Private owners and small hotels with an indoor pool need to keep the pool room's air dry, or water condenses on windows and rots the building. They need a dehumidifier for a room at about 30 °C and 80 % humidity, in air that carries chlorine. It runs for most of the day, all year. People sit close to it, lean on its top, and notice its sound.

The same unit must stand on a tiled floor that slopes to a drain, or hang on a masonry wall from 6 mm fixings. The installer leads its water to a drain through a hose of 16 mm bore, with no pump, and plugs it into a European earthed socket. The owner sets a humidity on the front and cleans the air filter. A 3-pin M8 socket links the unit to a pool controller.

We are a sheet-metal shop and will build 3,000 a year. Each sheet thickness is bent with one tool set, at an inside radius of one thickness. Any pipe joints are brazed by hand with a torch.

| Need | Target or limit |
|---|---|
| Water removed at 30 °C, 80 % humidity | at least 85 L/day |
| Width | 1,250 mm at most |
| Depth from the wall | 310 mm at most |
| Height standing on the floor | 900 mm at most |
| Mass | 70 kg at most |
| Supply | 230 V, 50 Hz, 10 A fuse |
| Input power | 1,100 W at most |
| Wall support | bears four times the unit's weight |
| Levelling at each corner | at least 15 mm |
| Filter removal | by hand, unit in place |
| Any openings in the top | keep out a 12 mm test finger |
| Drain | 16 mm hose, by gravity |

## Design

**1. Drying with 1,100 W**

85 L/day is 0.98 g/s. Condensing it releases 0.98 g/s × 2,430 J/g = 2.4 kW. A desiccant dryer has to supply at least that heat to drive the water off again, which is over twice the power allowed. A refrigerant circuit moves the heat instead, so I choose an R32 circuit with a 900 W inverter compressor.

I set the airflow at 800 m³/h, or 0.222 m³/s. Each kilogram of air then gives up about 4 g of water (0.98 g/s ÷ 0.256 kg/s).

**2. Fitting the machine under 900 mm**

The air bay is 795 mm wide and the compressor stands beside it, behind a partition. With the compressor under the coils, the drain pan's sump would rise from 182 mm to above the compressor's 394 mm. The unit would then be about 1,000 mm tall. A blower beside the coils would add about 590 mm of width and break the 1,250 mm limit. It therefore sits above them.

Air enters through the base, rises in front of the evaporator, passes rearward through both coils, climbs behind them and leaves through the top.

**3. Coils and the tightest passage**

Both coils have a face of 670 × 250 mm, or 0.168 m², so air meets them at 1.3 m/s. The evaporator has two tube rows. The condenser has three, because it rejects the evaporator's heat and the compressor's power. Hot gas enters the row where the air leaves.

The cabinet's depth squeezes the path. The three openings in the coil deck total 0.033 m² and the gap in front of the pan is 0.034 m², so air runs at nearly 7 m/s there.

**4. Two small wheels on one shaft**

A wheel 150 mm across its blades needs a scroll 218 mm deep, and the chassis is 227 mm deep inside. A much larger wheel does not fit. A single wheel would take all the air through two inlets of 124 mm, at 9.2 m/s. Two double-inlet wheels halve that to 4.6 m/s. One 110 W motor with two shaft ends sits between them, held in rubber rings.

**5. Water that must run out by itself**

The evaporator is open below and stands 10 mm from the condenser, so water drops straight into the pan. The pan falls 1° both ways to a sump and a 16 mm elbow. A foam dam under the condenser stops air from bypassing it. Foam also covers the pan's underside and the cold pipes, which would otherwise sweat. Whether 6 mm keeps its surface above the 26 °C dew point has to be worked out.

**6. Hanging it on a wall**

I take 2.7 kN as the test load. Two 6 mm screws in keyholes of the 1 mm rear panel would press on their edges with 2,700 ÷ (2 × 6 × 1) = 225 MPa, close to the sheet's yield. Instead, a 2 mm rail with a hook 1,036 mm long is tack-welded to the panel and drops over a 45° lip on a 2 mm wall bracket with five fixings.

Without friction, the force across the lip is 2,700 × √2 = 3,820 N. Centred on the hook's flat, it acts 27.6 mm from the fixing row, so mean bending there is 3,820 × 27.6 ÷ (1,019 × 2² ÷ 6) = 155 MPa. Stress close to each fixing is higher.

Three rubber spacers on raised bosses hold the cabinet 22 mm off the wall. The legs come off from outside.

**7. Pipes beside a shaking compressor**

The compressor stands on rubber. The discharge and suction pipes each run down and up again in a deep loop, so they bend instead of pulling on their joints. Their fatigue life has yet to be calculated. They are 8 × 0.6 mm copper. At 4.2 MPa the hoop stress is 4.2 × 7.4 ÷ (2 × 0.6) = 26 MPa. A switch that opens at 4.0 MPa acts on the drive's safe stop without software.

**8. Standing, leaning and reaching in**

- Four 45 mm aluminium legs carry M12 feet. Each foot screws in 10 mm, and out 10 mm with 12 mm of thread still engaged.
- The feet reach only 120 mm forward of the unit's middle, so a pull of about 63 × 9.81 × 120 ÷ 802 = 92 N at the top tips it over. Before release the wall bracket, which in the model still lies unused beside the standing unit, must go up behind it too, at the cost of five holes in the owner's wall. The height of those holes has to be worked out, so that the hook stays over the lip while the feet carry the weight, and a forward pull at the top must show that it holds.
- Grille slots are 8 mm wide. Two upright bars stand 0.5 mm below the top to take the weight of a leaning hand; their strength and the fan deck's aren't shown and need a sum.
- The filter tray hooks into the base at the back, and two thumb screws hold it at the front.
- Behind the front cover, a lid opens on the electrics and a hatch on the compressor and charge valve.
- The drive's heat sink stands in the air stream, through the partition.
- A touch display in the front sets the humidity. The cord has a CEE 7/7 plug, and the signal socket is a 3-pin M8.

**Making 3,000 a year**

- **Cabinet and chassis:** galvanised steel, 1 mm for panels and walls, 1.5 mm for the base and fan deck, 2 mm for the rail and wall bracket. They are cut, bent at an inside radius of one thickness and powder coated at 70 µm. Coating follows cutting, so edges are covered. Screw seats and threads stay bare to carry the earth. A corrosion test must show whether chlorinated air calls for sealing them after assembly.
- **Rear and top panels:** turret punched, which suits the many slots and the low embosses.
- **Front cover:** 1.5 mm aluminium, pressed, with 6 mm edges and 35 mm corners.
- **Pipes:** bent on a tube bender at 16 mm radius, then torch brazed into sockets.
- **Scroll halves, wheels and filter frame:** injection moulded with draft. The wheels are moulded onto turned hubs.
- **Drain pan:** thermoformed ABS with 4° draft.
- **Seals:** die-cut foam. The pan's lining is moulded.
- **Bought:** compressor, coils, valve, switches, motor, drive, power supply, display, sensors, feet, hose and screws.

**Assembly**

1. Press the nuts into the base. Fit the compressor mounts and the legs.
2. Screw on the partition. Hang the coils under their deck, set it in place, then add the end wall.
3. Slide in the pan with its dam, lining and elbow. Fit the hose.
4. Set the compressor, braze the pipes, test for leaks, evacuate and charge. Then fit the slit grommets and lagging.
5. Fit the drive and cord. Build the blower under the fan deck and lower both in.
6. Add the front panel with its control box, the top with its end panels, then the rear panel with rail and spacers.
7. Connect the leads, close the lid and hatch, and fit the cover and filter. Test earth and insulation.

**Check against the brief**

| Target | Verdict |
|---|---|
| 85 L/day | To be tested; estimate about 95, or 86 to 89 if the coils transfer heat poorly |
| Width 1,250 mm | Met: 1,127 over the signal socket's cap and tether |
| Depth 310 mm | Met: 274, spacers to cover |
| Height 900 mm | Met: 802 with feet 10 mm out |
| Mass 70 kg | To be weighed; estimate 63 with the wall bracket |
| 230 V, 10 A | Met: 1,035 W ÷ 230 V = 4.5 A before drive losses; fused terminal block |
| 1,100 W | To be tested; ratings add up to 900 + 110 + 25 = 1,035 W before drive losses |
| Four times the weight | To be tested; 4 × 63 × 9.81 = 2.5 kN against 2.7 kN assumed; local stress at the fixings and their pull-out from masonry must be worked out first |
| Levelling 15 mm | Met: 20 |
| Filter by hand | Met: two thumb screws |
| 12 mm finger | Met: 8 mm slots |
| 16 mm hose, gravity | Open: the hose needs a trap deeper than the fan's suction (175 Pa is 18 mm of water), which isn't in the model yet; the drain must lie below the hose's outlet |

The weak spot is sound. The shallow cabinet and deep coils cost an estimated 175 Pa, for which the wheels need about 1,580 rpm. The motor stops at 1,700 rpm, so little is left for a dirty filter, and the noise at that speed is unknown. This stays open: the buyer must name a noise limit, and if the sample is too loud or short of air, the 310 − 274 = 36 mm of spare depth must widen its passages. The noise, and the airflow with a dirty filter, need measuring on the first sample.

design.py (build123d, millimetres) builds the pieces and their assembly, and ends with product, the parts list, where each made piece names the folder of its shop programs. Its other words: bodies: what moves as one, the first standing still; joins: how the copies of a body hold; joints: a tree, each at 0 in the pose drawn; stops: copies that meet at the end of a range; cables: drawn only; order: each copy with the way it comes from, and how far; show: about six seconds of the product at work; comes_out: pulls right out; beside: lies by the product; in_place: wound, tied or threaded where it sits; yearly: how many are made in a year; spec: the ratings, loads, sizes and flows of such a product. Part 1 of 3:

FILE: design.py
"""Inverter pool dehumidifier, 96 L/day, standing on its legs. The back of the cabinet is y = 0."""
from itertools import pairwise
from math import cos, dist, radians, sin, tan

from build123d import *

# Sheet: every bend has an inside radius of one thickness
T, T_BASE, T_RAIL = 1, 1.5, 2
B, B_BASE = 2 * T, 2 * T_BASE  # what a square bend takes of each leg
PILOT, THICK_PILOT, CLEAR = 3.6, 3.8, 6  # for the 4.8 sheet screws: in 1 mm, in thicker steel, and with play for the bends
SMALL_PILOT, SMALL_CLEAR = 3.3, 4.5  # holes for the 4.2 screws
CLINCH_HOLE, SHOE_NUT_HOLE, STANDOFF_D, GROMMET_HOLE, PIPE_HOLE, GLAND_HOLE = 5.4, 6.4, 4.2, 20, 14, 20.2

# Cabinet
HALF, DEPTH, TOP, CHAMFER, SKIRT = 552, 230, 792, 25, 145
BAND, SEAM_X, SEAM_Z = 10, 506, 749
FRONT_BAND, SEAM_LIP, LIP_Y = 20, 16, (14, 206)
BASE_Z, STEP_X, LEDGE_Z, SIDE_X = 105, 506, 119, 540
FLOOR, LEDGE = BASE_Z + T_BASE, LEDGE_Z + T_BASE
Y0, Y1 = T, DEPTH - 2 * T  # the chassis between rear and front panel
REAR_HALF, REAR_TOP, REAR_CHAMFER = SIDE_X + T, TOP - BAND - 1, 18.5
BAY_L, BAY_R = -273, 522  # the air bay between partition and end wall
BAY_X = (BAY_L + BAY_R) / 2
COIL_DECK, FAN_DECK = 462, 715
COVER_HALF, COVER_Y, COVER_R, COVER_EDGE = 560, (230.5, 252), 35, 6
COVER_LOW, CLEAT_Z, CLEAT_L = BASE_Z + T, 735, 900
CLEAT_WEB, CLEAT_OUT, CLEAT_LIP = 14, 12.5, 12

# Top grille: columns of long slots, with fields of short ones between them
SLOT_W, SHORT_SLOT, CROSS_SLOT, COLUMN_SLOT = 8, 10, 42, 48
COLUMN_X = [-230] + [-157 + 129 * i for i in range(6)]
SLOT_PITCH, ROW_PITCH, FIRST_ROW, FIELD_MARGIN = 14, 13.4, 14.5, 10.5
BAR_Y = [FIRST_ROW + k * ROW_PITCH + T_BASE / 2 for k in (4.5, 9.5)]  # bars under the webs between two rows
BAR_FEET, BAR_FOOT, BAR_DEPTH, BAR_SCREW = (-345, 0, 345), 30, 30, 11

# Hanging rail, wall spacers and signal socket
RAIL_HALF, RAIL_Z, HOOK_HALF, HOOK, HOOK_ANGLE, RAIL_TAB = 533, (658, 705), 518, 17, 135, 14
PIP_D, PIP_H = 3, 1.5
PIPS = [(-495 + 198 * i, RAIL_Z[1] + 2.5) for i in range(6)] + [(-516 + 172 * i, RAIL_Z[0] - 3.2) for i in range(7)]
BOSSES = [(x, 197) for x in (-462, 0, 462)]
BOSS_D, BOSS_H = 38, 4  # turret emboss with 45 degree flanks
SPACER_H, SPACER_SEAT = 18, 10
SOCKET_Y, SOCKET_Z = 30, 272
HANGER_L, HANGER_H, HANGER_LIP, HANGER_PITCH, HANGER_HOLE, HANGER_DROP = 1054, 50, 23.5, 240, 7, 16  # wall bracket for five 6 mm fixings

# Legs
LEG_X, LEG_Y, LEG_D, LEG_Z, LEG_H, CAP_H = 480, (20, 210), 45, 26, 56, 6
SHOE_W, SHOE_H = 50, 17
SHOE_Y, SHOE_FLOOR, SHOE_LIP, SHOE_INSET, SHOE_HOLES = (-17, 75), 25, 17, 50, (31, 30)
STEM_D, STEM_TOP, FOOT_D, FOOT_H, COLLAR_H = 12, 48, 53, 13, 3
STEM_TAP, STEM_DRILL, STEM_CORE, STEM_PITCH, BOLT_D = 33, 37, 10.2, 1.75, 8
LEGS = [(x, y) for x in (-LEG_X, LEG_X) for y in LEG_Y]
SHOES = [Location((x, y, BASE_Z - SHOE_H), 180 * (y > DEPTH / 2)) for x, y in LEGS]

# Filter under the base
FILTER_X, FILTER_Y, FILTER_L, FILTER_W, HOLDER_H = 85.5, 120, 733, 212, 12
WINDOW, WINDOW_PITCH, WINDOWS = (101, 170), 113, 6
FILTER_SCREWS, FRAME_HOLE = [(s * 2 * WINDOW_PITCH, 93) for s in (-1, 1)], 8  # thumb screws at the front
TAB_W, TAB_L, TAB_SLOT = 30, 8, (31.5, 10)  # hooks at the back, in line with the screws
FRAME_L, FRAME_W, FRAME_WALL, MESH_T = FILTER_L - 2 * B, FILTER_W - 2 * B, 2, 0.5
FRAME_H = HOLDER_H - T - MESH_T

# Coils and drain
COIL_X, COIL_Z, COIL_L, COIL_H, COIL_Y = -208, 208.5, 670, 250, (52, 127)  # condenser, evaporator
TUBE_D, TUBE_PITCH, ROW, END_PLATE = 9.52, 25, 21.65, 2
FIN_PITCH = 6.4
TUBE_Z = [COIL_H - TUBE_PITCH / 4 - i * TUBE_PITCH / 2 for i in range(2 * COIL_H // TUBE_PITCH)]
CONDENSER_TUBES = [((row + 0.5) * ROW, z) for row, zs in enumerate([TUBE_Z[::2], TUBE_Z[::-2], TUBE_Z[::2]]) for z in zs]  # three rows, against the air
EVAPORATOR_TUBES = [((1.5 - i % 2) * ROW, z) for i, z in enumerate(TUBE_Z)]  # two rows
EAR_HOLES = [(26, 39), (8, 21)]  # across each coil, beside its top tubes
STUB_X, TOP_PORT, LOW_PORT = -300, COIL_Z + TUBE_Z[0], 262
GAS_Y, LIQUID_Y = [[y + tubes[end][0] for y, tubes in zip(COIL_Y, (CONDENSER_TUBES, EVAPORATOR_TUBES))] for end in (0, -1)]
SEAL_L, SEAL_W, SEAL_T, SQUEEZE = 660, 114, 5, 0.3
FOAM_T, DAM_Y, BAFFLE_GAP, LAG = 10, 122, 3, 6  # LAG: the foam on all that is colder than the dew point
PAN_Y, PAN_Z, PAN_RIM, PAN_WALL, PAN_DEEP, PAN_FALL, PAN_DRAFT = (2, 185), 224, 18, 2.2, 29, 1, 4  # the wall is drawn from 3 mm sheet
DRAIN_X, DRAIN_Y, DRAIN_Z, DRAIN_D, DRAIN_BORE, SUMP_R = -220, 143, 182, 16, 12, 18
HOSE_X, HOSE_D, HOSE_DROP, HOSE_END, ELBOW_R, HOSE_R = -320, 19, 22, 80, 17, 38
HOSE_PATH = [(0, 0, -HOSE_DROP), (HOSE_X - DRAIN_X, 0, -HOSE_DROP), (HOSE_X - DRAIN_X, 0, HOSE_END - DRAIN_Z)]
ANGLE_L, ANGLE_HOLES, PAN_RAIL_Y, PAN_SCREW, RAIL_SCREW, COIL_EAR = 110, 40, 92, 9, 14, 13

# Compressor and pipes
COMP_X, COMP_Y, COMP_Z, MOUNT_R, MOUNT_H, MOUNT_STUD, MOUNT_TAP = -442.5, 120, FLOOR + 20, 75, 20, 18, 6
MOUNTS = [(COMP_X + MOUNT_R * cos(radians(a)), COMP_Y + MOUNT_R * sin(radians(a))) for a in (0, 120, 240)]
VENT_X, VENT_W, VENT_L, VENT_PITCH = -415, 8, 90, 12  # the fan draws a little air through the machine bay
PIPE_D, PIPE_WALL, PIPE_R, SOCKET_D, SOCKET_L, BRANCH_D = 8, 0.6, 16, 8.2, 10, 4
STUB_D, STUB_SEAT, SWITCH_H = 6.35, 6, 50  # 1/4 in braze stubs
DISCHARGE, SUCTION = (-490, 155, 410), (-402, 52, 404)  # mouths of the compressor's stubs
ACCUMULATOR, ACCUMULATOR_R, ACCUMULATOR_Z = Vector(SUCTION[0] + 28 - COMP_X, SUCTION[1] - COMP_Y), 32, (75, 235)
HOT_X, HOT_Y, HOT_Z = -530, 110, 250  # loop of the discharge pipe
COLD_X, COLD_Y, COLD_Z, RETURN_X = -520, 205, 195, -375  # loop of the suction pipe, round the other
VALVE_X, RISER, PORT_X = -330, 45, STUB_X + SOCKET_L
DISCHARGE_PATH = [(DISCHARGE[0] + SOCKET_L, *DISCHARGE[1:]), (HOT_X, *DISCHARGE[1:]), (HOT_X, DISCHARGE[1], HOT_Z), (HOT_X, HOT_Y, HOT_Z),
                  (HOT_X, HOT_Y, TOP_PORT), (HOT_X, GAS_Y[0], TOP_PORT), (PORT_X, GAS_Y[0], TOP_PORT)]
SUCTION_PATH = [(SUCTION[0] + SOCKET_L, *SUCTION[1:]), (COLD_X, *SUCTION[1:]), (COLD_X, SUCTION[1], COLD_Z), (COLD_X, COLD_Y, COLD_Z),
                (COLD_X, COLD_Y, TOP_PORT), (RETURN_X, COLD_Y, TOP_PORT), (RETURN_X, GAS_Y[1], TOP_PORT), (PORT_X, GAS_Y[1], TOP_PORT)]
LIQUID_PATH = [(PORT_X - VALVE_X, 0, 0), (0, 0, 0), (0, 0, RISER)]
HIGH_SWITCH, LOW_SWITCH = (-350, GAS_Y[0], TOP_PORT), (-325, GAS_Y[1], TOP_PORT)
CHARGE_PORT = Plane((COLD_X, COLD_Y, 400), (0, 0, 1), (1, 0, 0)).location  # points along the hatch's opening, with room for a gauge hose
PROBES = [Plane((-480, GAS_Y[0], TOP_PORT), (0, 0, 1), (1, 0, 0)), Plane((-415, COLD_Y, TOP_PORT), (0, 0, 1), (1, 0, 0)),
          Plane((VALVE_X, LIQUID_Y[1], LOW_PORT + 27), (0, 1, 0), (0, 0, 1))]

# Blower
FAN_Y, FAN_Z, FAN_OFFSET, SHAFT_D, SHAFT_HALF, BRACKET_X, RING_HOLE = 103, 575, 205, 12, 232, 50, 44
WHEEL_R, BLADE_R, WHEEL_HALF, BLADES, BLADE_T, RING = 75, 62, 80, 30, 2.5, 3
BLADE_START = 11  # a gap between two blades lets the key reach the set screw
HUB_D, HUB_Z, HUB_GRIP, SET_SCREW_Z, SET_SCREW_D = 24, (-5, 22), 5, 14, 6
SCROLL_R, SCROLL_STEP, SCROLL_HALF, SCROLL_WALL, INLET_R = 89, 6, 90, 2, BLADE_R
OUTLET_Y, OUTLET_Z = (-22, SCROLL_R + 5 * SCROLL_STEP), FAN_DECK - FAN_Z
STUD_D, STUD_H, STUD_DROP, STUD_Y, LUG_T, LUG_OUT = 8.4, 10, 22, 50, 3, 8.5
ANGLE_SCREW, BRACKET_SCREW, BRACKET_HOLES, BRACKET_HALF = 11, 13, 36, 52
SPIRAL = [(sx * SCROLL_STEP, sy * SCROLL_STEP, SCROLL_R + 2 * i * SCROLL_STEP, 90 * (i + 1))  # centre, radius and start of each quarter
          for i, (sx, sy) in enumerate([(-1, -1), (1, -1), (1, 1)])]
LUGS = [(u + (r + LUG_OUT) * cos(radians(a + 45)), v + (r + LUG_OUT) * sin(radians(a + 45)), a + 45) for u, v, r, a in SPIRAL]
FANS = [BAY_X - FAN_OFFSET, BAY_X + FAN_OFFSET]
ANGLES = [(x + s * (SCROLL_HALF + STUD_H), s) for x in FANS for s in (-1, 1)]

# Electrics
BOX_X, BOX_Y, BOX_Z, BOX_LIP = (-526, -308), 162, (520, 702), 12
HATCH_X, HATCH_W, HATCH_Z, HATCH_LAP = sum(BOX_X) / 2, 220, (160, 500), 16  # box lid and service hatch lap over openings in the front panel
GASKET_T, GASKET_GAP = 3, 2  # free and squeezed
LID_Y = Y1 + T + GASKET_GAP
BOARD_W, BOARD_H, BOARD_T, BOARD_HOLES, BOARD_HOLE, STANDOFF_H = 90, 110, 1.6, (80, 100), 3.2, 10
CONNECTORS = {"supply": (28, 32), "fan": (28, 14), "display": (-24, 38), "valve": (-22, -42), "drive": (0, -42), "remote": (18, -42),
              "humidity": (-8, 28), "discharge": (-14, -28), "suction": (-2, -28), "coil": (10, -28), "low": (34, -28)}
DRIVE_Y, DRIVE_Z, SINK, DRIVE_HOLES = 85, 620, (90, 120), (80, 156)
SUPPLY_L, SUPPLY_HOLES, SUPPLY_ENDS = 78, 55, [11.8 - 7.62 * i for i in range(5)]  # L, N, earth, minus, plus
TERMINAL_HOLES, SENSOR_HOLES, CLAMP_HOLES, EAR_T, CORD_D = 52, 44, 26, 6, 8.4
DISPLAY_X, DISPLAY_Z, DISPLAY_HOLES = HATCH_X, 630, (114, 62)
DISPLAY_SEAL, DISPLAY_GLASS, DISPLAY_WINDOW, DISPLAY_H = (115, 77), (105, 67), (97, 56), 7.5  # a 4
GLAND, HUMIDITY = (-318, 195), (BAY_L, 200, 330)

X, Y, Z = Vector(1, 0, 0), Vector(0, 1, 0), Vector(0, 0, 1)
LOW = (Align.CENTER, Align.CENTER, Align.MIN)


def facing(way, points):
    """Places whose z axis points the given way."""
    return [Plane(p, z_dir=way).location for p in points]


def grid(place, x, y):
    """Four places at the corners of a rectangle."""
    return [place * p for p in GridLocations(x, y, 2, 2).local_locations]


def forward(x, y, z):
    """A place on an upright face that looks to the front."""
    return Plane((x, y, z), -X, Y).location


BOARD = forward(-373, BOX_Y + STANDOFF_H, 627)
SUPPLY = forward(-465, BOX_Y + T, 646) * Rot(0, 0, -90)
TERMINAL = forward(-472, BOX_Y + T, 560)
EARTHS = [forward(-428 + 14 * i, BOX_Y, 558) for i in range(3)]  # cord; drive; fan and supply
CLAMP = Plane((BAY_L - T, GLAND[1], 250), -Y, -X).location
DISPLAY = forward(DISPLAY_X, LID_Y + STANDOFF_H, DISPLAY_Z)
FILTER = Pos(FILTER_X, FILTER_Y, BASE_Z - HOLDER_H)
BOX_GROMMETS = facing(Z, [(x, 195, BOX_Z[0]) for x in (-478, -440, -400, -345)])  # cord, drive, fan, signals
WALL_GROMMETS = facing(X, [(BAY_L - T, 200, z) for z in (500, 390)])
PIPE_GROMMETS = facing(X, [(BAY_L - T, y, z) for ys, z in ((GAS_Y, TOP_PORT), (LIQUID_Y, LOW_PORT)) for y in ys])
DRIVE = Plane((BAY_L - T, DRIVE_Y, DRIVE_Z), -Y, -X).location
SENSOR = Plane(HUMIDITY, Z, X).location
SUPPLY_SCREWS = [Pos(s * SUPPLY_HOLES / 2, 0) for s in (-1, 1)]
LID_GROMMET = forward(DISPLAY_X + 20, LID_Y, DISPLAY_Z)
LID, HATCH = forward(HATCH_X, LID_Y, sum(BOX_Z) / 2), forward(HATCH_X, Y1 + T, sum(HATCH_Z) / 2)
LID_SIZE, HATCH_SIZE = [(HATCH_W, high - low) for low, high in (BOX_Z, HATCH_Z)]
LID_OPENING, HATCH_OPENING = [(w - 2 * HATCH_LAP, h - 2 * 12) for w, h in (LID_SIZE, HATCH_SIZE)]
LID_HOLES, HATCH_HOLES = (HATCH_W - HATCH_LAP, 120), (HATCH_W - HATCH_LAP, 320)
SHOE_SCREWS = [p for shoe in SHOES for p in grid(shoe * Pos(0, SHOE_INSET, SHOE_H), *SHOE_HOLES)]

# Sheet screws, row by row: the seat of each head, and the way that it faces
SCREWS = {
    "rear": facing(-Y, [(x, 0, z) for x, z in [(x, 768) for x in (-467, 0, 467)] + [(532, z) for z in (721, 639, 404, 157)]
                        + [(BAY_L - 10, z) for z in (639, 404, 157)] + [(BAY_X + x, COIL_DECK - 9) for x in (-382, 0, 382)]
                        + [(x, 113) for x in (-489, -194, 194, 489)] + [(x, 127) for x in (-521, 521)]]),
    "side left": facing(-X, [(-REAR_HALF, y, 131) for y in (21, 196)]),
    "side right": facing(X, [(REAR_HALF, y, 131) for y in (21, 196)]),
    "partition": facing(-Z, [(BAY_L - 14, y, BASE_Z) for y in (65, 185)]),
    "end wall": facing(-Z, [(BAY_R + 9, y, LEDGE_Z) for y in (65, 185)]),  # points inward, away from lifting hands
    "coils": facing(Z, [(x, y + v, COIL_DECK + T) for x in (COIL_X - COIL_EAR, COIL_X + COIL_L + COIL_EAR) for y, pair in zip(COIL_Y, EAR_HOLES) for v in pair]),
    "deck left": facing(-X, [(BAY_L - T, y, COIL_DECK + 11) for y in (40, 180)]),
    "deck right": facing(X, [(BAY_R + T, y, COIL_DECK + 11) for y in (40, 180)]),
    "pan": facing(Z, [(x, PAN_RAIL_Y + s * ANGLE_HOLES, PAN_Z + PAN_WALL) for x in (BAY_L + PAN_SCREW, BAY_R - PAN_SCREW) for s in (-1, 1)]),
    "rail left": facing(-X, [(BAY_L - T, PAN_RAIL_Y + s * ANGLE_HOLES, PAN_Z - RAIL_SCREW) for s in (-1, 1)]),
    "rail right": facing(X, [(BAY_R + T, PAN_RAIL_Y + s * ANGLE_HOLES, PAN_Z - RAIL_SCREW) for s in (-1, 1)]),
    "blower": facing(Z, [(x + s * ANGLE_SCREW, FAN_Y + STUD_Y + k * ANGLE_HOLES, FAN_DECK + T_BASE) for x, s in ANGLES for k in (-1, 1)]
                     + [(BAY_X + s * (BRACKET_X - BRACKET_SCREW), FAN_Y + k * BRACKET_HOLES, FAN_DECK + T_BASE) for s in (-1, 1) for k in (-1, 1)]),
    "bars": facing(Z, [(BAY_X + x, y - BAR_SCREW, FAN_DECK + 2 * T_BASE) for y in BAR_Y for x in BAR_FEET]),
    "fan deck top": facing(Z, [(BAY_L - 12, y, FAN_DECK + T_BASE) for y in (50, 170)]),
    "fan deck right": facing(X, [(BAY_R + T, y, FAN_DECK + 13) for y in (50, 170)]),
    "drive": grid(DRIVE * Pos(0, 0, 2), *DRIVE_HOLES),
    "front": facing(Y, [(x, Y1 + T, z) for x, z in [(x, 130) for x in (-450, 0, 450)] + [(BAY_L - 10, z) for z in (300, 600)]
                        + [(x, COIL_DECK - 9) for x in (-50, 450)]]),
    "cleat": facing(Y, [(x, Y1 + T + T_BASE, CLEAT_Z) for x in (-400, 0, 400)]),
    "seam left": facing(-Z, [(9 - HALF, y, SEAM_Z - T) for y in (40, 180)]),
    "seam right": facing(-X, [(SEAM_X - T, y, TOP - 9) for y in (40, 180)]),
    "hood": facing(Y, [(x, DEPTH, TOP - 10) for x in (-450, 0, 450)] + [(s * (HALF - 10), DEPTH, z) for s in (-1, 1) for z in (200, 700)]),
    "lid": grid(LID * Pos(0, 0, T), *LID_HOLES),
    "hatch": grid(HATCH * Pos(0, 0, T), *HATCH_HOLES),
    "cover": facing(-Z, [(x, 238, BASE_Z) for x in (-350, 350)]),
}
SMALL_SCREWS = {
    "lugs": facing(-X, [(x - LUG_T, FAN_Y + u, FAN_Z + v) for x in FANS for u, v, _ in LUGS]),
    **{f"angle {i}": facing(s * X, [(x + s * T_BASE, FAN_Y + STUD_Y + k * ANGLE_HOLES, FAN_DECK - STUD_DROP) for k in (-1, 1)]) for i, (x, s) in enumerate(ANGLES)},
    "terminal": [TERMINAL * Pos(s * TERMINAL_HOLES / 2, 0, EAR_T) for s in (-1, 1)],
    "clamp": [CLAMP * Pos(s * CLAMP_HOLES / 2, 0, EAR_T) for s in (-1, 1)],
    "humidity": [SENSOR * Pos(s * SENSOR_HOLES / 2, 0, EAR_T) for s in (-1, 1)],
}


# Sheet-metal features

def plate(plane, outline, t=T):
    """Flat metal from the plane to one thickness above it."""
    face = Face(Wire.make_polygon([plane.from_local_coords(p) for p in outline]))
    extrude(face, t, dir=plane.z_dir)


def corners(x0, y0, x1, y1):
    """A rectangle, clockwise."""
    return [(x0, y0), (x0, y1), (x1, y1), (x1, y0)]


def setback(angle, t=T):
    return 2 * t * tan(radians(min(abs(angle), 90) / 2))


def flange(plane, a, b, *legs, t=T, mitre=(0, 0), wider=0):
    """Bends up legs of (angle, outside length) on the left of a plate's edge a-b, and returns each leg's plane."""
    a, b = plane.from_local_coords(a), plane.from_local_coords(b)
    edge, w, planes = Plane(a, b - a, plane.z_dir).location, (b - a).length, []
    for (angle, length), (after, _) in pairwise([*legs, (0, 0)]):
        pivot = 2 * t if angle > 0 else -t
        section = Face(Wire.make_polygon([(0, 0, 0), (w, 0, 0), (w, 0, t), (0, 0, t)]))
        add(edge * Solid.revolve(section, abs(angle), Axis((0, 0, pivot), (angle, 0, 0))))
        edge *= Pos(0, 0, pivot) * Rot(angle, 0, 0) * Pos(0, 0, -pivot)
        run = length - setback(angle, t) - setback(after, t)
        if length:
            plate(Plane(edge), [(-wider, 0), (run * mitre[0] - wider, run), (w + wider - run * mitre[1], run), (w + wider, 0)], t)
        planes.append(Plane(edge))
        edge *= Pos(0, run, 0)
    return planes


def tray(plane, outside, walls, t=T):
    """A rectangle with flanges of (angle, length) or None on its left, top, right and bottom edge; returns their planes."""
    inset = [s * 2 * t * bool(w) for s, w in zip((1, 1, -1, -1), (walls[0], walls[3], walls[2], walls[1]))]
    outline = corners(*[c + i for c, i in zip(outside, inset)])
    plate(plane, outline, t)
    return [flange(plane, a, b, wall, t=t)[0] for (a, b), wall in zip(pairwise(outline + outline[:1]), walls) if wall]


def cut(places, d, depth=8):
    """Round holes through the sheet at each place."""
    with Locations(*places):
        Cylinder(d / 2, depth, mode=Mode.SUBTRACT)


def holes(d, *rows):
    cut([p for row in rows for p in SCREWS[row]], d)


def openings(places, w, h, r=5):
    with BuildSketch(*[Plane(p) for p in places]) as sketch:
        RectangleRounded(w, h, r)
    extrude(sketch.sketch, 4, both=True, mode=Mode.SUBTRACT)


def pad(size, t, r):
    with BuildSketch() as sketch:
        RectangleRounded(*size, r)
    extrude(sketch.sketch, t)


def vents(place, count):
    with BuildSketch(Plane(place)) as sketch:
        with GridLocations(VENT_PITCH, 0, count, 1):
            SlotOverall(VENT_L, VENT_W, rotation=90)
    extrude(sketch.sketch, 4, both=True, mode=Mode.SUBTRACT)

def skin(path, first, last):
    """A cabinet panel along a path with 45 degree corners: a mitred band at back and front, a lip at each end."""
    corner, slope = setback(45), tan(radians(22.5))
    for i, (p, q) in enumerate(pairwise(path)):
        along, length = Vector(q[0] - p[0], 0, q[1] - p[1]), dist(p, q)
        plane = Plane((p[0], 0, p[1]), along, Y.cross(along))
        bent = (i > 0, i < len(path) - 2)
        start, end = corner * bent[0], length - corner * bent[1]
        plate(plane, corners(start, B - DEPTH, end, -B))
        if bent[1]:
            flange(plane, (end, -B), (end, B - DEPTH), (45, 0))
        a, b = start + 0.3 * bent[0], end - 0.3 * bent[1]
        flange(plane, (a, -B), (b, -B), (90, BAND), mitre=(slope * bent[0], slope * bent[1]))
        flange(plane, (b, B - DEPTH), (a, B - DEPTH), (90, FRONT_BAND), mitre=(slope * bent[1], slope * bent[0]))
        for inner, x, (y0, y1), legs in ((bent[0], B, LIP_Y[::-1], first), (bent[1], length - B, LIP_Y, last)):
            if not inner:
                with Locations(plane * Pos(0 if x == B else length, -sum(LIP_Y) / 2)):
                    Box(2 * B, LIP_Y[1] - LIP_Y[0] + 2 * B, 2 * T, mode=Mode.SUBTRACT)  # relief
                flange(plane, (x, -y0), (x, -y1), *legs)

def embosses(points, d, h):
    """Round bosses with 45 degree flanks on the rear panel."""
    with Locations(*facing(-Y, [(x, 0, z) for x, z in points])):
        Cone(d / 2 + h, d / 2, h, align=LOW)
        with Locations((0, 0, -T)):
            Cone(d / 2 + h, d / 2, h, align=LOW, mode=Mode.SUBTRACT)


def pipe(path, d, bore=0, radius=PIPE_R):
    with BuildPart() as part:
        with BuildLine() as line:
            FilletPolyline(*path, radius=radius)
        with BuildSketch(Plane(path[0], z_dir=Vector(path[1]) - Vector(path[0]))):
            Circle(d / 2)
            if bore:
                Circle(bore / 2, mode=Mode.SUBTRACT)
        sweep(path=line.wire())
    return part.part


def turned(*profile):
    """A solid of revolution about z from (radius, z) points."""
    with BuildPart() as part:
        with BuildSketch(Plane.XZ):
            Polygon(*profile, align=None)
        revolve(axis=Axis.Z)
    return part.part


# Cabinet

SEAM = [(90, SEAM_LIP)]
HEM = [(90, HALF - SIDE_X), (-90, SKIRT + T - LEDGE_Z)]  # steps in to the base's side


def make_rear_panel():
    plane, x, z, c = Plane.XZ.offset(-T), REAR_HALF - B, REAR_TOP - B, REAR_CHAMFER - B + setback(45)
    rim = [(-x, LEDGE_Z - 1.5), (-x, z - c), (c - x, z), (x - c, z), (x, z - c), (x, LEDGE_Z - 1.5)]
    notch = [(532, LEDGE_Z - 1.5), (532, LEDGE_Z), (STEP_X, LEDGE_Z), (STEP_X, BASE_Z)]
    with BuildPart() as panel:
        plate(plane, rim + notch + [(-u, v) for u, v in reversed(notch)])
        for a, b in pairwise(rim):
            flange(plane, a, b, (-90, BAND))
        embosses(BOSSES, BOSS_D, BOSS_H)
        embosses(PIPS, PIP_D, PIP_H)
        cut(facing(Y, [(u, -BOSS_H, v) for u, v in BOSSES]), CLINCH_HOLE)
        holes(CLEAR, "rear")
    return panel.part


def make_hanging_rail():
    x, (low, high), b = RAIL_HALF - 2 * T_RAIL, RAIL_Z, 2 * T_RAIL
    with BuildPart() as rail:
        plate(Plane.XZ, [(-x, low), (-x, high), (-HOOK_HALF - b, high), (-HOOK_HALF - b, high - b),
                         (HOOK_HALF + b, high - b), (HOOK_HALF + b, high), (x, high), (x, low)], T_RAIL)
        flange(Plane.XZ, (-HOOK_HALF, high - b), (HOOK_HALF, high - b), (HOOK_ANGLE, HOOK), t=T_RAIL)
        tips = rail.edges().filter_by(GeomType.LINE).filter_by(lambda e: abs(e.length - T_RAIL) < 0.01)
        fillet(tips.group_by(Axis.Y)[0], 3)
        flange(Plane.XZ, (-x, low), (-x, high), (90, RAIL_TAB), t=T_RAIL)
        flange(Plane.XZ, (x, high), (x, low), (90, RAIL_TAB), t=T_RAIL)
    return rail.part


def make_wall_bracket():  # its lip fits under the rail's hook, and stands as far off the wall as the spacers
    x, y = HANGER_L / 2, -setback(180 - HOOK_ANGLE, T_RAIL)
    with BuildPart() as bracket:
        plate(Plane.XY, corners(-x, -HANGER_H, x, y), T_RAIL)
        flange(Plane.XY, (-x, y), (x, y), (180 - HOOK_ANGLE, HANGER_LIP), t=T_RAIL)
        with Locations((0, -HANGER_DROP)), GridLocations(HANGER_PITCH, 0, 5, 1):
            Hole(HANGER_HOLE / 2)
    return bracket.part


def grille():
    """The top's slots as (x, y, length, angle)."""
    lines = [FIRST_ROW + 5 * ROW_PITCH * k for k in range(4)]
    slots = [(x, y, SHORT_SLOT, 0) for x in COLUMN_X for y in lines]
    slots += [(x, (a + b) / 2, COLUMN_SLOT, 90) for x in COLUMN_X for a, b in pairwise(lines)]
    for left, right in pairwise(COLUMN_X):
        x, width = (left + right) / 2, right - left - 2 * FIELD_MARGIN
        count = round((width - SHORT_SLOT) / SLOT_PITCH) + 1
        for y in lines:
            if width > 2 * CROSS_SLOT:
                slots += [(x + s * (width - CROSS_SLOT) / 2, y, CROSS_SLOT, 0) for s in (-1, 1)] + [(x, y, SHORT_SLOT, 0)]
            else:
                slots += [(x, y, width, 0)]
        for y in lines[:-1]:
            for row, n in enumerate([count, count - 1] * 2, 1):
                slots += [(x + (i - (n - 1) / 2) * SLOT_PITCH, y + row * ROW_PITCH, SHORT_SLOT, 0) for i in range(n)]
    return slots


def make_top_panel():
    with BuildPart() as panel:
        skin([(-HALF, SEAM_Z), (-HALF, TOP - CHAMFER), (CHAMFER - HALF, TOP), (SEAM_X, TOP)], SEAM, SEAM)
        holes(PILOT, "seam left")
        holes(CLEAR, "seam right", "hood")
        with BuildSketch(Plane.XY.offset(TOP)):
            for kind in {slot[2:] for slot in grille()}:
                with Locations(*[slot[:2] for slot in grille() if slot[2:] == kind]):
                    SlotOverall(kind[0], SLOT_W, rotation=kind[1])
        extrude(amount=-T, mode=Mode.SUBTRACT)
    return panel.part


def make_left_panel():
    with BuildPart() as panel:
        skin([(-HALF, SKIRT), (-HALF, SEAM_Z)], HEM, SEAM)
        holes(CLEAR, "side left", "seam left", "hood")
        cut(facing(X, [(-HALF, SOCKET_Y, SOCKET_Z)]), 10.2)
    return panel.part


def make_right_panel():
    with BuildPart() as panel:
        skin([(SEAM_X, TOP), (HALF - CHAMFER, TOP), (HALF, TOP - CHAMFER), (HALF, SKIRT)], SEAM, HEM)
        holes(PILOT, "seam right")
        holes(CLEAR, "side right", "hood")
    return panel.part


def filter_windows(place):
    openings([place * p for p in GridLocations(WINDOW_PITCH, 0, WINDOWS, 1).local_locations], *WINDOW)


def filter_screws(place=FILTER):
    return [place * Pos(*p) for p in FILTER_SCREWS]


def make_base():
    plane, t = Plane.XY.offset(BASE_Z), T_BASE
    x, y0, y1 = STEP_X - B_BASE, Y0 + B_BASE, Y1 - B_BASE
    with BuildPart() as base:
        plate(plane, corners(-x, y0, x, y1), t)
        flange(plane, (x - t, y0), (t - x, y0), (90, 22), t=t)
        flange(plane, (t - x, y1), (x - t, y1), (90, 34), t=t)
        step = [(90, LEDGE - BASE_Z), (-90, SIDE_X - STEP_X + t), (90, 24)]
        left = flange(plane, (-x, y0), (-x, y1), *step, t=t)[1]
        right = flange(plane, (x, y1), (x, y0), *step, t=t)[1]
        flange(left, (0, 2), (0, 26), (90, 22), t=t)  # tabs for the corner screws
        flange(right, (y1 - y0, 26), (y1 - y0, 2), (90, 22), t=t)
        holes(THICK_PILOT, "rear", "front", "side left", "side right")
        holes(CLEAR, "partition", "end wall")
        cut(SHOE_SCREWS, SHOE_NUT_HOLE)
        filter_windows(FILTER * Pos(0, 0, HOLDER_H))  # air inlet
        cut(filter_screws(FILTER * Pos(0, 0, HOLDER_H)), CLINCH_HOLE)
        openings([FILTER * Pos(u, (TAB_SLOT[1] - FILTER_W - 1) / 2, HOLDER_H) for u, _ in FILTER_SCREWS], *TAB_SLOT, 0.5)
        cut([Pos(*p, BASE_Z) for p in MOUNTS], 6.6)
        vents(Pos(VENT_X, COMP_Y, BASE_Z), 5)
        cut([Pos(*GLAND, BASE_Z)], GLAND_HOLE)
        cut([Pos(HOSE_X, DRAIN_Y, BASE_Z)], HOSE_D + 2 * LAG)
    return base.part


def inner_wall(x, angle, low, high, width):
    """An upright wall with a foot and two flanges, which begin above the base's."""
    plane, y0, y1 = Plane.YZ.offset(x), Y0 + B, Y1 - B
    plate(plane, corners(y0, low + B, y1, high))
    flange(plane, (y0, SKIRT), (y0, high), (angle, width))
    flange(plane, (y1, high), (y1, SKIRT), (angle, width))
    flange(plane, (y1 - 20, low + B), (y0 + 20, low + B), (angle, width - T))
    return plane


def make_partition():
    with BuildPart() as wall:
        plane = inner_wall(BAY_L - T, -90, FLOOR, FAN_DECK - B, 20)
        flange(plane, (Y0 + 20, FAN_DECK - B), (Y1 - 20, FAN_DECK - B), (-90, 20))
        holes(PILOT, "rear", "front", "fan deck top", "drive", "partition")
        holes(CLEAR, "deck left", "rail left")
        cut(SMALL_SCREWS["humidity"] + SMALL_SCREWS["clamp"], SMALL_PILOT, 16)
        cut(PIPE_GROMMETS, PIPE_HOLE)
        cut(facing(X, [(BAY_L, DRAIN_Y, DRAIN_Z - HOSE_DROP)]), HOSE_D + 2 * LAG)
        cut(WALL_GROMMETS, GROMMET_HOLE)
        vents(plane * Pos(DRIVE_Y, COIL_DECK + 47) * Rot(0, 0, 90), 1)
        openings([plane * Pos(DRIVE_Y, DRIVE_Z)], SINK[0] + 2, SINK[1] + 2, 1)  # the drive's heat sink stands in the air stream
    return wall.part


def make_end_wall():
    with BuildPart() as wall:
        inner_wall(BAY_R, 90, LEDGE, FAN_DECK + 30, 16)
        with Locations((BAY_R, Y0, LEDGE)):
            Box(4, 22, 26, mode=Mode.SUBTRACT)  # room for the corner screw
        holes(PILOT, "rear", "end wall")
        holes(CLEAR, "deck right", "rail right", "fan deck right")
    return wall.part


def make_coil_deck():
    with BuildPart() as deck:
        tray(Plane.XY.offset(COIL_DECK), (BAY_L, Y0, BAY_R, Y1), [(90, 20), (-90, 18), (90, 20), (-90, 18)])
        holes(PILOT, "rear", "front", "deck left", "deck right")
        holes(CLEAR, "coils")
        openings([Pos(BAY_X + x, COIL_Y[0] - 22.5, COIL_DECK) for x in (-258, 0, 258)], 248, 45)  # dry air rises behind the condenser
    return deck.part


def make_fan_deck():
    with BuildPart() as deck:
        left = (90, SEAM_Z - 3 - FAN_DECK)  # reaches up to the seam, and keeps the warm air out of the machine bay
        tray(Plane.XY.offset(FAN_DECK), (3 - SIDE_X, Y0, BAY_R, Y1), [left, (90, 30), (90, 22), (90, 61)], T_BASE)
        chamfer(deck.edges().filter_by(Axis.Y).group_by(Axis.Z)[-1].sort_by(Axis.X)[0], 14)
        holes(THICK_PILOT, "rear", "cleat", "fan deck right", "bars")
        holes(CLEAR, "blower", "fan deck top")
        openings([Pos(x, FAN_Y + sum(OUTLET_Y) / 2, FAN_DECK) for x in FANS], 2 * (SCROLL_HALF - SCROLL_WALL), OUTLET_Y[1] - OUTLET_Y[0] - 4)
    return deck.part


def make_grille_bar():  # takes a hand that leans on the perforated top
    top, half = TOP - T - 0.5 - FAN_DECK - T_BASE, BAR_FOOT / 2
    comb = [p for x in BAR_FEET[::-1] for p in ((x + half, top - BAR_DEPTH), (x + half, B_BASE), (x - half, B_BASE), (x - half, top - BAR_DEPTH))]
    with BuildPart() as bar:
        plate(Plane.XZ, [(BAR_FEET[0] - half, top), (BAR_FEET[-1] + half, top), *comb[1:-1]], T_BASE)
        for x in BAR_FEET:
            flange(Plane.XZ, (x + half, B_BASE), (x - half, B_BASE), (90, BAR_SCREW + 8), t=T_BASE)
        cut([Pos(x, -BAR_SCREW) for x in BAR_FEET], CLEAR)
    return bar.part


def make_front_panel():
    plane, x, z, low = Plane.XZ.offset(-Y1 - T), HALF - 2.5, TOP - 2.5, BASE_Z + B
    half = [(x - CHAMFER, z), (x, z - CHAMFER), (x, LEDGE_Z), (STEP_X, LEDGE_Z), (STEP_X, low)]
    with BuildPart() as panel:
        plate(plane, half + [(-u, v) for u, v in reversed(half)])
        flange(plane, (STEP_X, low), (-STEP_X, low), (-90, 18))  # the front cover stands on it
        holes(CLEAR, "front", "cleat", "cover")
        holes(PILOT, "hood", "lid", "hatch")
        openings([LID], *LID_OPENING)
        openings([HATCH], *HATCH_OPENING)
    return panel.part


def make_service_hatch():  # over the compressor and the charge valve
    with BuildPart() as hatch:
        pad(HATCH_SIZE, T, 5)
        cut(grid(Pos(), *HATCH_HOLES), CLEAR)
    return hatch.part


def cover_form(inset, beyond=0):
    """The front cover's outside, or with an inset its inside."""
    with BuildPart() as form:
        with BuildSketch(Plane.XZ.offset(inset - COVER_Y[1])):
            with Locations((0, (TOP + COVER_LOW) / 2)):
                RectangleRounded(2 * (COVER_HALF - inset), TOP - COVER_LOW - 2 * inset, COVER_R - inset)
        extrude(amount=COVER_Y[1] - COVER_Y[0] - inset + beyond)
        fillet(form.faces().sort_by(Axis.Y)[-1].edges(), COVER_EDGE - inset)
    return form.part


def make_front_cover():
    with BuildPart() as cover:
        add(cover_form(0))
        add(cover_form(T_BASE), mode=Mode.SUBTRACT)
        openings([forward(DISPLAY_X, COVER_Y[1], DISPLAY_Z)], *DISPLAY_WINDOW)
        holes(PILOT, "cover")
    return cover.part


def make_cleat():  # one on the front panel, one upside down in the cover
    plane, x, z = Plane.XZ.offset(-T_BASE), CLEAT_L / 2, CLEAT_WEB - B_BASE
    with BuildPart() as cleat:
        plate(plane, corners(-x, -10, x, z), T_BASE)
        flange(plane, (-x, z), (x, z), (-90, CLEAT_OUT), (90, CLEAT_LIP), t=T_BASE)
        cut(facing(Y, [(p.position.X, 0, 0) for p in SCREWS["cleat"]]), CLEAR)
    return cleat.part


def angle(length, out, down, t):
    """An angle along y: its top face is z = 0, its back x = 0."""
    plane = Plane.XY.offset(-t)
    plate(plane, corners(2 * t, -length / 2, out, length / 2), t)
    flange(plane, (2 * t, -length / 2), (2 * t, length / 2), (-90, down), t=t)


def make_pan_rail():
    with BuildPart() as rail:
        angle(ANGLE_L, 16, 24, T_BASE)
        for y in (-ANGLE_HOLES, ANGLE_HOLES):
            cut([Pos(PAN_SCREW, y, 0)] + facing(X, [(0, y, -RAIL_SCREW)]), THICK_PILOT)
    return rail.part


def make_scroll_angle():
    with BuildPart() as bracket:
        angle(ANGLE_L, 19, STUD_DROP + 9, T_BASE)
        for y in (-ANGLE_HOLES, ANGLE_HOLES):
            cut([Pos(ANGLE_SCREW, y, 0)], THICK_PILOT)
            cut(facing(X, [(0, y, -STUD_DROP)]), SMALL_CLEAR)
    return bracket.part


def make_motor_bracket():
    with BuildPart() as bracket:
        tray(Plane.YZ, (-BRACKET_HALF, -OUTLET_Z - 36, BRACKET_HALF, 0), [(90, 12), (90, 22), (90, 12), None], T_RAIL)
        cut([Pos(BRACKET_SCREW, s * BRACKET_HOLES, 0) for s in (-1, 1)], THICK_PILOT)
        cut(facing(X, [(0, 0, -OUTLET_Z)]), RING_HOLE)
    return bracket.part


def make_control_box():  # its lips are spot-welded behind the front panel
    plane, outline = Plane.XZ.offset(-BOX_Y - T), corners(BOX_X[0] + B, BOX_Z[0] + B, BOX_X[1] - B, BOX_Z[1] - B)
    with BuildPart() as box:
        plate(plane, outline)
        for a, b in pairwise(outline + outline[:1]):
            flange(plane, a, b, (-90, Y1 - BOX_Y), (90, BOX_LIP), wider=0.8)  # closed corners
        cut(BOX_GROMMETS, GROMMET_HOLE)
        cut(grid(BOARD * Pos(0, 0, -STANDOFF_H), *BOARD_HOLES), STANDOFF_D)
        cut([SUPPLY * p for p in SUPPLY_SCREWS], 3.5)
        cut(SMALL_SCREWS["terminal"], SMALL_PILOT, 16)
        cut(EARTHS, 4)
    return box.part


def make_box_lid():  # carries the display
    with BuildPart() as lid:
        pad(LID_SIZE, T, 5)
        cut(grid(Pos(), *LID_HOLES), CLEAR)
        cut(grid(LID.inverse() * DISPLAY * Pos(0, 0, -STANDOFF_H), *DISPLAY_HOLES), STANDOFF_D)
        cut([LID.inverse() * LID_GROMMET], GROMMET_HOLE)
    return lid.part


def make_lid_gasket():
    with BuildPart() as gasket:
        pad(LID_SIZE, GASKET_T, 5)
        openings([Pos()], *LID_OPENING)
        cut(grid(Pos(), *LID_HOLES), CLEAR)
    return gasket.part


def make_display_seal():  # round the window, between cover and glass
    with BuildPart() as seal:
        pad(DISPLAY_SEAL, GASKET_T, 5)
        openings([Pos()], *DISPLAY_WINDOW)
    return seal.part


def make_control_board():
    with BuildPart() as board:
        with BuildSketch():
            Rectangle(BOARD_W, BOARD_H)
            with GridLocations(*BOARD_HOLES, 2, 2):
                Circle(BOARD_HOLE / 2, mode=Mode.SUBTRACT)
        extrude(amount=BOARD_T)
    return board.part


# Legs

def make_leg_shoe():
    x, (y0, y1) = SHOE_W / 2 - B_BASE, SHOE_Y
    with BuildPart() as shoe:
        plate(Plane.XY, corners(-x, y0, x, y1), T_BASE)
        for a, b in (((-x, y0), (-x, y1)), ((x, y1), (x, y0))):
            flange(Plane.XY, a, b, (90, SHOE_H), (90, SHOE_LIP), t=T_BASE)
        with Locations((0, SHOE_FLOOR)):  # open under the screws
            Box(SHOE_W, y1, 2 * (B_BASE + T_BASE), align=(Align.CENTER, Align.MIN, Align.CENTER), mode=Mode.SUBTRACT)
        cut([Pos()], BOLT_D + 1)
        cut(grid(Pos(0, SHOE_INSET, SHOE_H), *SHOE_HOLES), 5.5)
    return shoe.part

def make_leg():
    point = (STEM_CORE - BOLT_D) / 2 / tan(radians(59))
    with BuildPart() as leg:
        Cylinder(LEG_D / 2, LEG_H, align=LOW)
        chamfer(leg.edges().filter_by(GeomType.CIRCLE), 0.5)
        add(turned((0, 0), (STEM_D / 2, 0), (STEM_D / 2, STEM_TAP), (STEM_CORE / 2, STEM_TAP), (STEM_CORE / 2, STEM_DRILL),
                   (BOLT_D / 2, STEM_DRILL + point), (BOLT_D / 2, LEG_H), (0, LEG_H)), mode=Mode.SUBTRACT)  # M12 below, M8 above
    return leg.part


def make_leg_cap():
    with BuildPart() as cap:
        Cylinder(LEG_D / 2, CAP_H, align=LOW)
        chamfer(cap.edges().filter_by(GeomType.CIRCLE), 0.5)
        Hole((BOLT_D + 1) / 2)
    return cap.part


def make_foot():
    r = FOOT_D / 2
    with BuildPart() as foot:
        with BuildSketch(Plane.XZ):
            with BuildLine():
                Polyline((r, 1.5), (r - 1, 0), (0, 0), (0, STEM_TOP), (STEM_D / 2, STEM_TOP), (STEM_D / 2, FOOT_H + COLLAR_H),
                         (7.5, FOOT_H + COLLAR_H), (7.5, FOOT_H), (r - 7.5, FOOT_H))
                RadiusArc((r - 7.5, FOOT_H), (r, 1.5), 13)
            make_face()
        revolve(axis=Axis.Z)
    return foot.part

# Filter and drain

def make_filter_holder():
    with BuildPart() as holder:
        wall = HOLDER_H - 0.3
        back = tray(Plane.XY, (-FILTER_L / 2, -FILTER_W / 2, FILTER_L / 2, FILTER_W / 2), [(90, wall)] * 4)[-1]
        for x, _ in FILTER_SCREWS:  # tabs that hook over the base
            u, v = back.to_local_coords(Vector(x, 0, 0)).X, HOLDER_H + T_BASE + 0.3 - T - B
            plate(back, corners(u - TAB_W / 2, wall - B, u + TAB_W / 2, v))
            flange(back, (u - TAB_W / 2, v), (u + TAB_W / 2, v), (-90, TAB_L))
        filter_windows(Pos())
        cut(filter_screws(Pos()), 5.5)
    return holder.part


def make_filter_frame():
    with BuildPart() as frame:
        with BuildSketch():
            RectangleRounded(FRAME_L, FRAME_W, 4)
        extrude(amount=FRAME_H, taper=1)
        with BuildSketch(Plane.XY.offset(FRAME_H)):  # pockets that leave a rim and ribs
            with GridLocations(WINDOW_PITCH, 0, WINDOWS, 1):
                RectangleRounded(WINDOW_PITCH - FRAME_WALL, FRAME_W - 2 * FRAME_WALL, 2)
            inner, outer = (WINDOWS * WINDOW_PITCH + FRAME_WALL) / 2, FRAME_L / 2 - FRAME_WALL
            with GridLocations(inner + outer, 0, 2, 1):
                RectangleRounded(outer - inner, FRAME_W - 2 * FRAME_WALL, 2)
        extrude(amount=FRAME_WALL - FRAME_H, taper=1, mode=Mode.SUBTRACT)
        with Locations(*filter_screws(Pos())):
            Cone(FRAME_HOLE / 2 + FRAME_WALL, FRAME_HOLE / 2 + FRAME_WALL - 0.2, FRAME_H, align=LOW)
            Cone(FRAME_HOLE / 2, FRAME_HOLE / 2 + 0.1, FRAME_H, align=LOW, mode=Mode.SUBTRACT)
        filter_windows(Pos(0, 0, -1))
    return frame.part


def make_filter_mesh():
    with BuildPart() as mesh:
        pad((FRAME_L, FRAME_W), MESH_T, 4)
        cut(filter_screws(Pos()), FRAME_HOLE)
    return mesh.part


def make_coil_seal():
    with BuildPart() as seal:
        pad((SEAL_L, SEAL_W), SEAL_T, 3)
    return seal.part


PAN_SIZE = (BAY_R - BAY_L - 2, PAN_Y[1] - PAN_Y[0])
PAN_AT = Pos(BAY_X, sum(PAN_Y) / 2, PAN_Z)
PAN_FLOOR = Plane.XY.offset(-PAN_DEEP).rotated((-PAN_FALL, -PAN_FALL, 0))  # it falls both ways to the drain, in the front left corner
SUMP = PAN_AT.inverse() * Pos(DRAIN_X, DRAIN_Y, DRAIN_Z)


def pan_form(inset):
    """All that lies above the pan's underside, or with an inset above its wet side."""
    length, width = PAN_SIZE[0] - 2 * (PAN_RIM + inset), PAN_SIZE[1] - 2 * (PAN_RIM / 2 + inset)
    with BuildPart() as form:
        with BuildSketch(Plane.XY.offset(inset)):
            RectangleRounded(length, width, 14 - inset)
        extrude(amount=-2 * PAN_DEEP, taper=PAN_DRAFT)
        split(bisect_by=PAN_FLOOR.offset(inset))
        fillet(form.faces().sort_by(Axis.Z)[0].edges(), 6 - inset)
        with Locations(SUMP * Pos(0, 0, inset)):
            Cone(SUMP_R - inset / 2, SUMP_R + 8 - inset / 2, 8, align=LOW)
        with Locations((0, 0, inset)):
            Box(PAN_SIZE[0] + 20, PAN_SIZE[1] + 20, 10, align=LOW)
        fillet(form.faces().filter_by(Plane.XY).sort_by(Axis.Z)[-2].inner_wires()[0].edges(), 2 + inset)
    return form.part


def make_drain_pan():
    with BuildPart() as pan:
        add(pan_form(0))
        add(pan_form(PAN_WALL), mode=Mode.SUBTRACT)
        Box(*PAN_SIZE, 4 * PAN_DEEP, mode=Mode.INTERSECT)
        cut([PAN_AT.inverse() * p for p in SCREWS["pan"]], CLEAR)
        cut([SUMP], DRAIN_D)
    return pan.part


def dam_outline():
    """Corners (x, height, radius): along the pan's wet side with a notch at the drain, and back under the condenser's frame."""
    def floor(x):
        return PAN_WALL - PAN_DEEP + (x + sum(PAN_Y) / 2 - DAM_Y) * tan(radians(PAN_FALL))

    wall, top, notch = PAN_SIZE[0] / 2 - PAN_RIM - PAN_WALL, BAFFLE_GAP + 2, DRAIN_X - BAY_X
    foot, ends = wall - PAN_DEEP * tan(radians(PAN_DRAFT)), [COIL_X + COIL_L + END_PLATE - BAY_X, COIL_X - END_PLATE - BAY_X]
    seats = [(x, floor(x) + (COIL_Z - PAN_Z - floor(x)) / (1 - SQUEEZE), 1) for x in ends]
    return [(-wall, top, 1), (-foot, floor(-foot), 4), *[(notch + u, floor(notch + u) + v, 1) for u, v in ((-4, 0), (-4, 4), (4, 4), (4, 0))],
            (foot, floor(foot), 4), (wall, top, 1), (ends[0], top, 1), *seats, (ends[1], top, 1)]


def make_coil_dam():  # stops air and water from passing under the condenser
    with BuildPart() as dam:
        with BuildSketch() as sketch:
            Polygon(*[corner[:2] for corner in dam_outline()], align=None)
            for x, y, r in dam_outline():
                fillet(sketch.vertices().sort_by_distance((x, y))[0], r)
        extrude(amount=FOAM_T)
    return dam.part


def lining_form():
    """The lining's outside: it follows the pan's trough and sump, and at the back it seals on the rear panel."""
    back, front = Y0 - 0.3 - sum(PAN_Y) / 2, (PAN_SIZE[1] - PAN_RIM) / 2 + LAG
    with BuildPart() as form:
        with BuildSketch(Plane.XY.offset(-2.5)):
            with Locations((0, (back + front) / 2)):
                RectangleRounded(PAN_SIZE[0] - 2 * (PAN_RIM - LAG), front - back, 14 + LAG)
        extrude(amount=-2 * PAN_DEEP, taper=PAN_DRAFT)
        split(bisect_by=PAN_FLOOR.offset(-LAG))
        fillet(form.faces().sort_by(Axis.Z)[0].edges(), 6)
        with Locations(SUMP * Pos(0, 0, -LAG)):
            Cone(SUMP_R + 3, SUMP_R + 11, 8, align=LOW)
    return form.part


def make_pan_lining():  # keeps the pan's outside above the dew point
    with BuildPart() as lining:
        add(lining_form())
        add(pan_form(0), mode=Mode.SUBTRACT)
        with Locations(SUMP * Pos(0, 0, -LAG)):
            Cone(DRAIN_D, DRAIN_D + 0.3, LAG, align=LOW, mode=Mode.SUBTRACT)  # round the elbow's flange
    return lining.part


# Pipes

def branched(path, branches):
    with BuildPart() as part:
        add(pipe(path, PIPE_D, PIPE_D - 2 * PIPE_WALL))
        for point in branches:
            with Locations(point):
                Cylinder(BRANCH_D / 2, PIPE_D, align=LOW, mode=Mode.SUBTRACT)
    return part.part


def make_discharge_pipe():  # the loops of both pipes take up the compressor's shaking
    return branched(DISCHARGE_PATH, [HIGH_SWITCH])


def make_suction_pipe():
    return branched(SUCTION_PATH, [LOW_SWITCH, CHARGE_PORT])


def make_liquid_pipe():
    return branched(LIQUID_PATH, [])


# Blower: axis along z, turning anticlockwise

def make_hub():
    with BuildPart() as hub:
        with Locations((0, 0, HUB_Z[0])):
            Cylinder(HUB_D / 2, HUB_Z[1] - HUB_Z[0], align=LOW)
        chamfer(hub.edges().filter_by(GeomType.CIRCLE).sort_by(Axis.Z)[-1], 0.5)
        Hole(SHAFT_D / 2)
        with Locations(*facing(Y, [(0, 0, SET_SCREW_Z)])):
            Cylinder(SET_SCREW_D / 2, HUB_D, align=LOW, mode=Mode.SUBTRACT)
    return hub.part


def make_wheel():
    with BuildPart() as blade:
        with BuildSketch():  # curved forward
            SlotArc(RadiusArc((BLADE_R + BLADE_T / 2, 0), (WHEEL_R + 1, 5), -10), BLADE_T)
        extrude(amount=WHEEL_HALF, taper=0.5)
        mirror(about=Plane.XY)
        Cylinder(WHEEL_R, 2 * WHEEL_HALF, mode=Mode.INTERSECT)
    with BuildPart() as wheel:
        r, z = WHEEL_R + RING, WHEEL_HALF
        add(turned((HUB_D / 2, -HUB_GRIP), (HUB_D / 2 + 2.5, -HUB_GRIP), (HUB_D / 2 + 3, -1.5), (WHEEL_R, -1.5), (r, -1.2),
                   (r, 1.2), (WHEEL_R, 1.5), (HUB_D / 2 + 3, 1.5), (HUB_D / 2 + 2.5, HUB_GRIP), (HUB_D / 2, HUB_GRIP)))
        for s in (-1, 1):  # end rings, outside the blades so that the cores can draw
            add(turned((WHEEL_R, s * z), (r, s * z), (r, s * (z - RING + 0.5)), (WHEEL_R, s * (z - RING))))
        with PolarLocations(0, BLADES, BLADE_START):
            add(blade.part)
    return wheel.part


def scroll_form(grow):
    """The air space in half a scroll, or grown by a wall its outside: a spiral of three quarter circles and the outlet."""
    r, s, top = SCROLL_R, SCROLL_STEP, OUTLET_Z + 10
    with BuildPart() as form:
        with BuildSketch() as spiral:
            with BuildLine():
                for u, v, radius, start in SPIRAL:
                    CenterArc((u, v), radius, start, 90)
                Polyline((OUTLET_Y[1], s), (OUTLET_Y[1], top), (OUTLET_Y[0] - 2, top), (-s, r - s))
            make_face()
            fillet(spiral.vertices().sort_by_distance((-s, r - s))[0], 5)  # the tongue
            if grow:
                offset(amount=grow, kind=Kind.INTERSECTION)
        extrude(amount=SCROLL_HALF - SCROLL_WALL + grow, taper=1)
        fillet(form.faces().sort_by(Axis.Z)[-1].edges().filter_by(lambda e: e.center().Y < OUTLET_Z), 1 + grow)
    return form.part


def scroll_half(lug_hole, boss):
    with BuildPart() as half:
        add(scroll_form(SCROLL_WALL))
        with BuildSketch():
            with Locations(*[Location((u, v), a) * Pos(-3, 0) for u, v, a in LUGS]):
                SlotCenterToCenter(6, 11)
        extrude(amount=LUG_T, taper=1)
        add(scroll_form(0), mode=Mode.SUBTRACT)
        split(bisect_by=Plane((0, OUTLET_Z - 0.3, 0), z_dir=(0, -1, -0.01)))
        cut([Pos(0, 0, SCROLL_HALF)], 2 * (INLET_R + 6))
        with BuildSketch(Plane.XZ):  # bell mouth
            with Locations((INLET_R + 6, SCROLL_HALF - 6)):
                Circle(6)
                Circle(6 - SCROLL_WALL, mode=Mode.SUBTRACT)
                Rectangle(6, 6, align=(Align.MAX, Align.MIN), mode=Mode.INTERSECT)
        revolve(axis=Axis.Z)
        studs = [Pos(STUD_Y + k * ANGLE_HOLES, OUTLET_Z - STUD_DROP, SCROLL_HALF) for k in (-1, 1)]
        with Locations(*studs, *[Pos(u, v, LUG_T) for u, v, _ in LUGS if boss]):
            Cone(STUD_D / 2, STUD_D / 2 - 0.2, STUD_H, align=LOW)
        cut(studs, SMALL_PILOT, 2 * STUD_H)
        with Locations(*[(u, v) for u, v, _ in LUGS]):
            Cone(lug_hole / 2 - 0.05, lug_hole / 2 + 0.1, LUG_T + STUD_H, align=LOW, mode=Mode.SUBTRACT)
    return half.part


def make_right_scroll():
    return scroll_half(SMALL_PILOT, True)


def make_left_scroll():
    return mirror(scroll_half(SMALL_CLEAR, False), Plane.XY)


# Bought units, their outsides only

def coil_fins(tubes, ear_holes, back):
    """Fins between a top plate and two end plates, with ears for the deck. The frame reaches back by so much."""
    rows, top = sorted({y for y, _ in tubes}), COIL_DECK - COIL_Z
    depth = len(rows) * ROW
    front, t = Plane.XZ.offset(-depth), END_PLATE
    with BuildPart() as fin:
        Box(0.3, depth, COIL_H - 1, align=(Align.CENTER, Align.MIN, Align.MIN))
        with Locations(*[(0, y, (COIL_H - 1) / 2) for y in rows]):  # slots for the rows of collars
            Box(1, TUBE_D, COIL_H - 2, mode=Mode.SUBTRACT)
    with BuildPart() as frame:
        plate(front, corners(0, COIL_H - 0.5, COIL_L, COIL_H), depth + back)
        for x, s in ((0, -1), (COIL_L, 1)):
            plate(front, [(x, 0), (x, top), (x + 22 * s, top), (x + 22 * s, top - t), (x + t * s, top - t), (x + t * s, 0)], depth + back)
            cut([Pos(x + COIL_EAR * s, y, top) for y in ear_holes], PILOT)
        cut(facing(X, [(COIL_L / 2, y, z) for y, z in tubes]), TUBE_D, COIL_L + 4 * t)
    return frame.part.fuse(*[Pos(i * FIN_PITCH, 0, 0.5) * fin.part for i in range(1, int(COIL_L / FIN_PITCH) + 1)], glue=True)


def make_evaporator_fins():  # open below, as is the gap to the condenser: the water drips straight into the pan
    return coil_fins(EVAPORATOR_TUBES, EAR_HOLES[1], COIL_Y[1] - COIL_Y[0] - 3 * ROW)
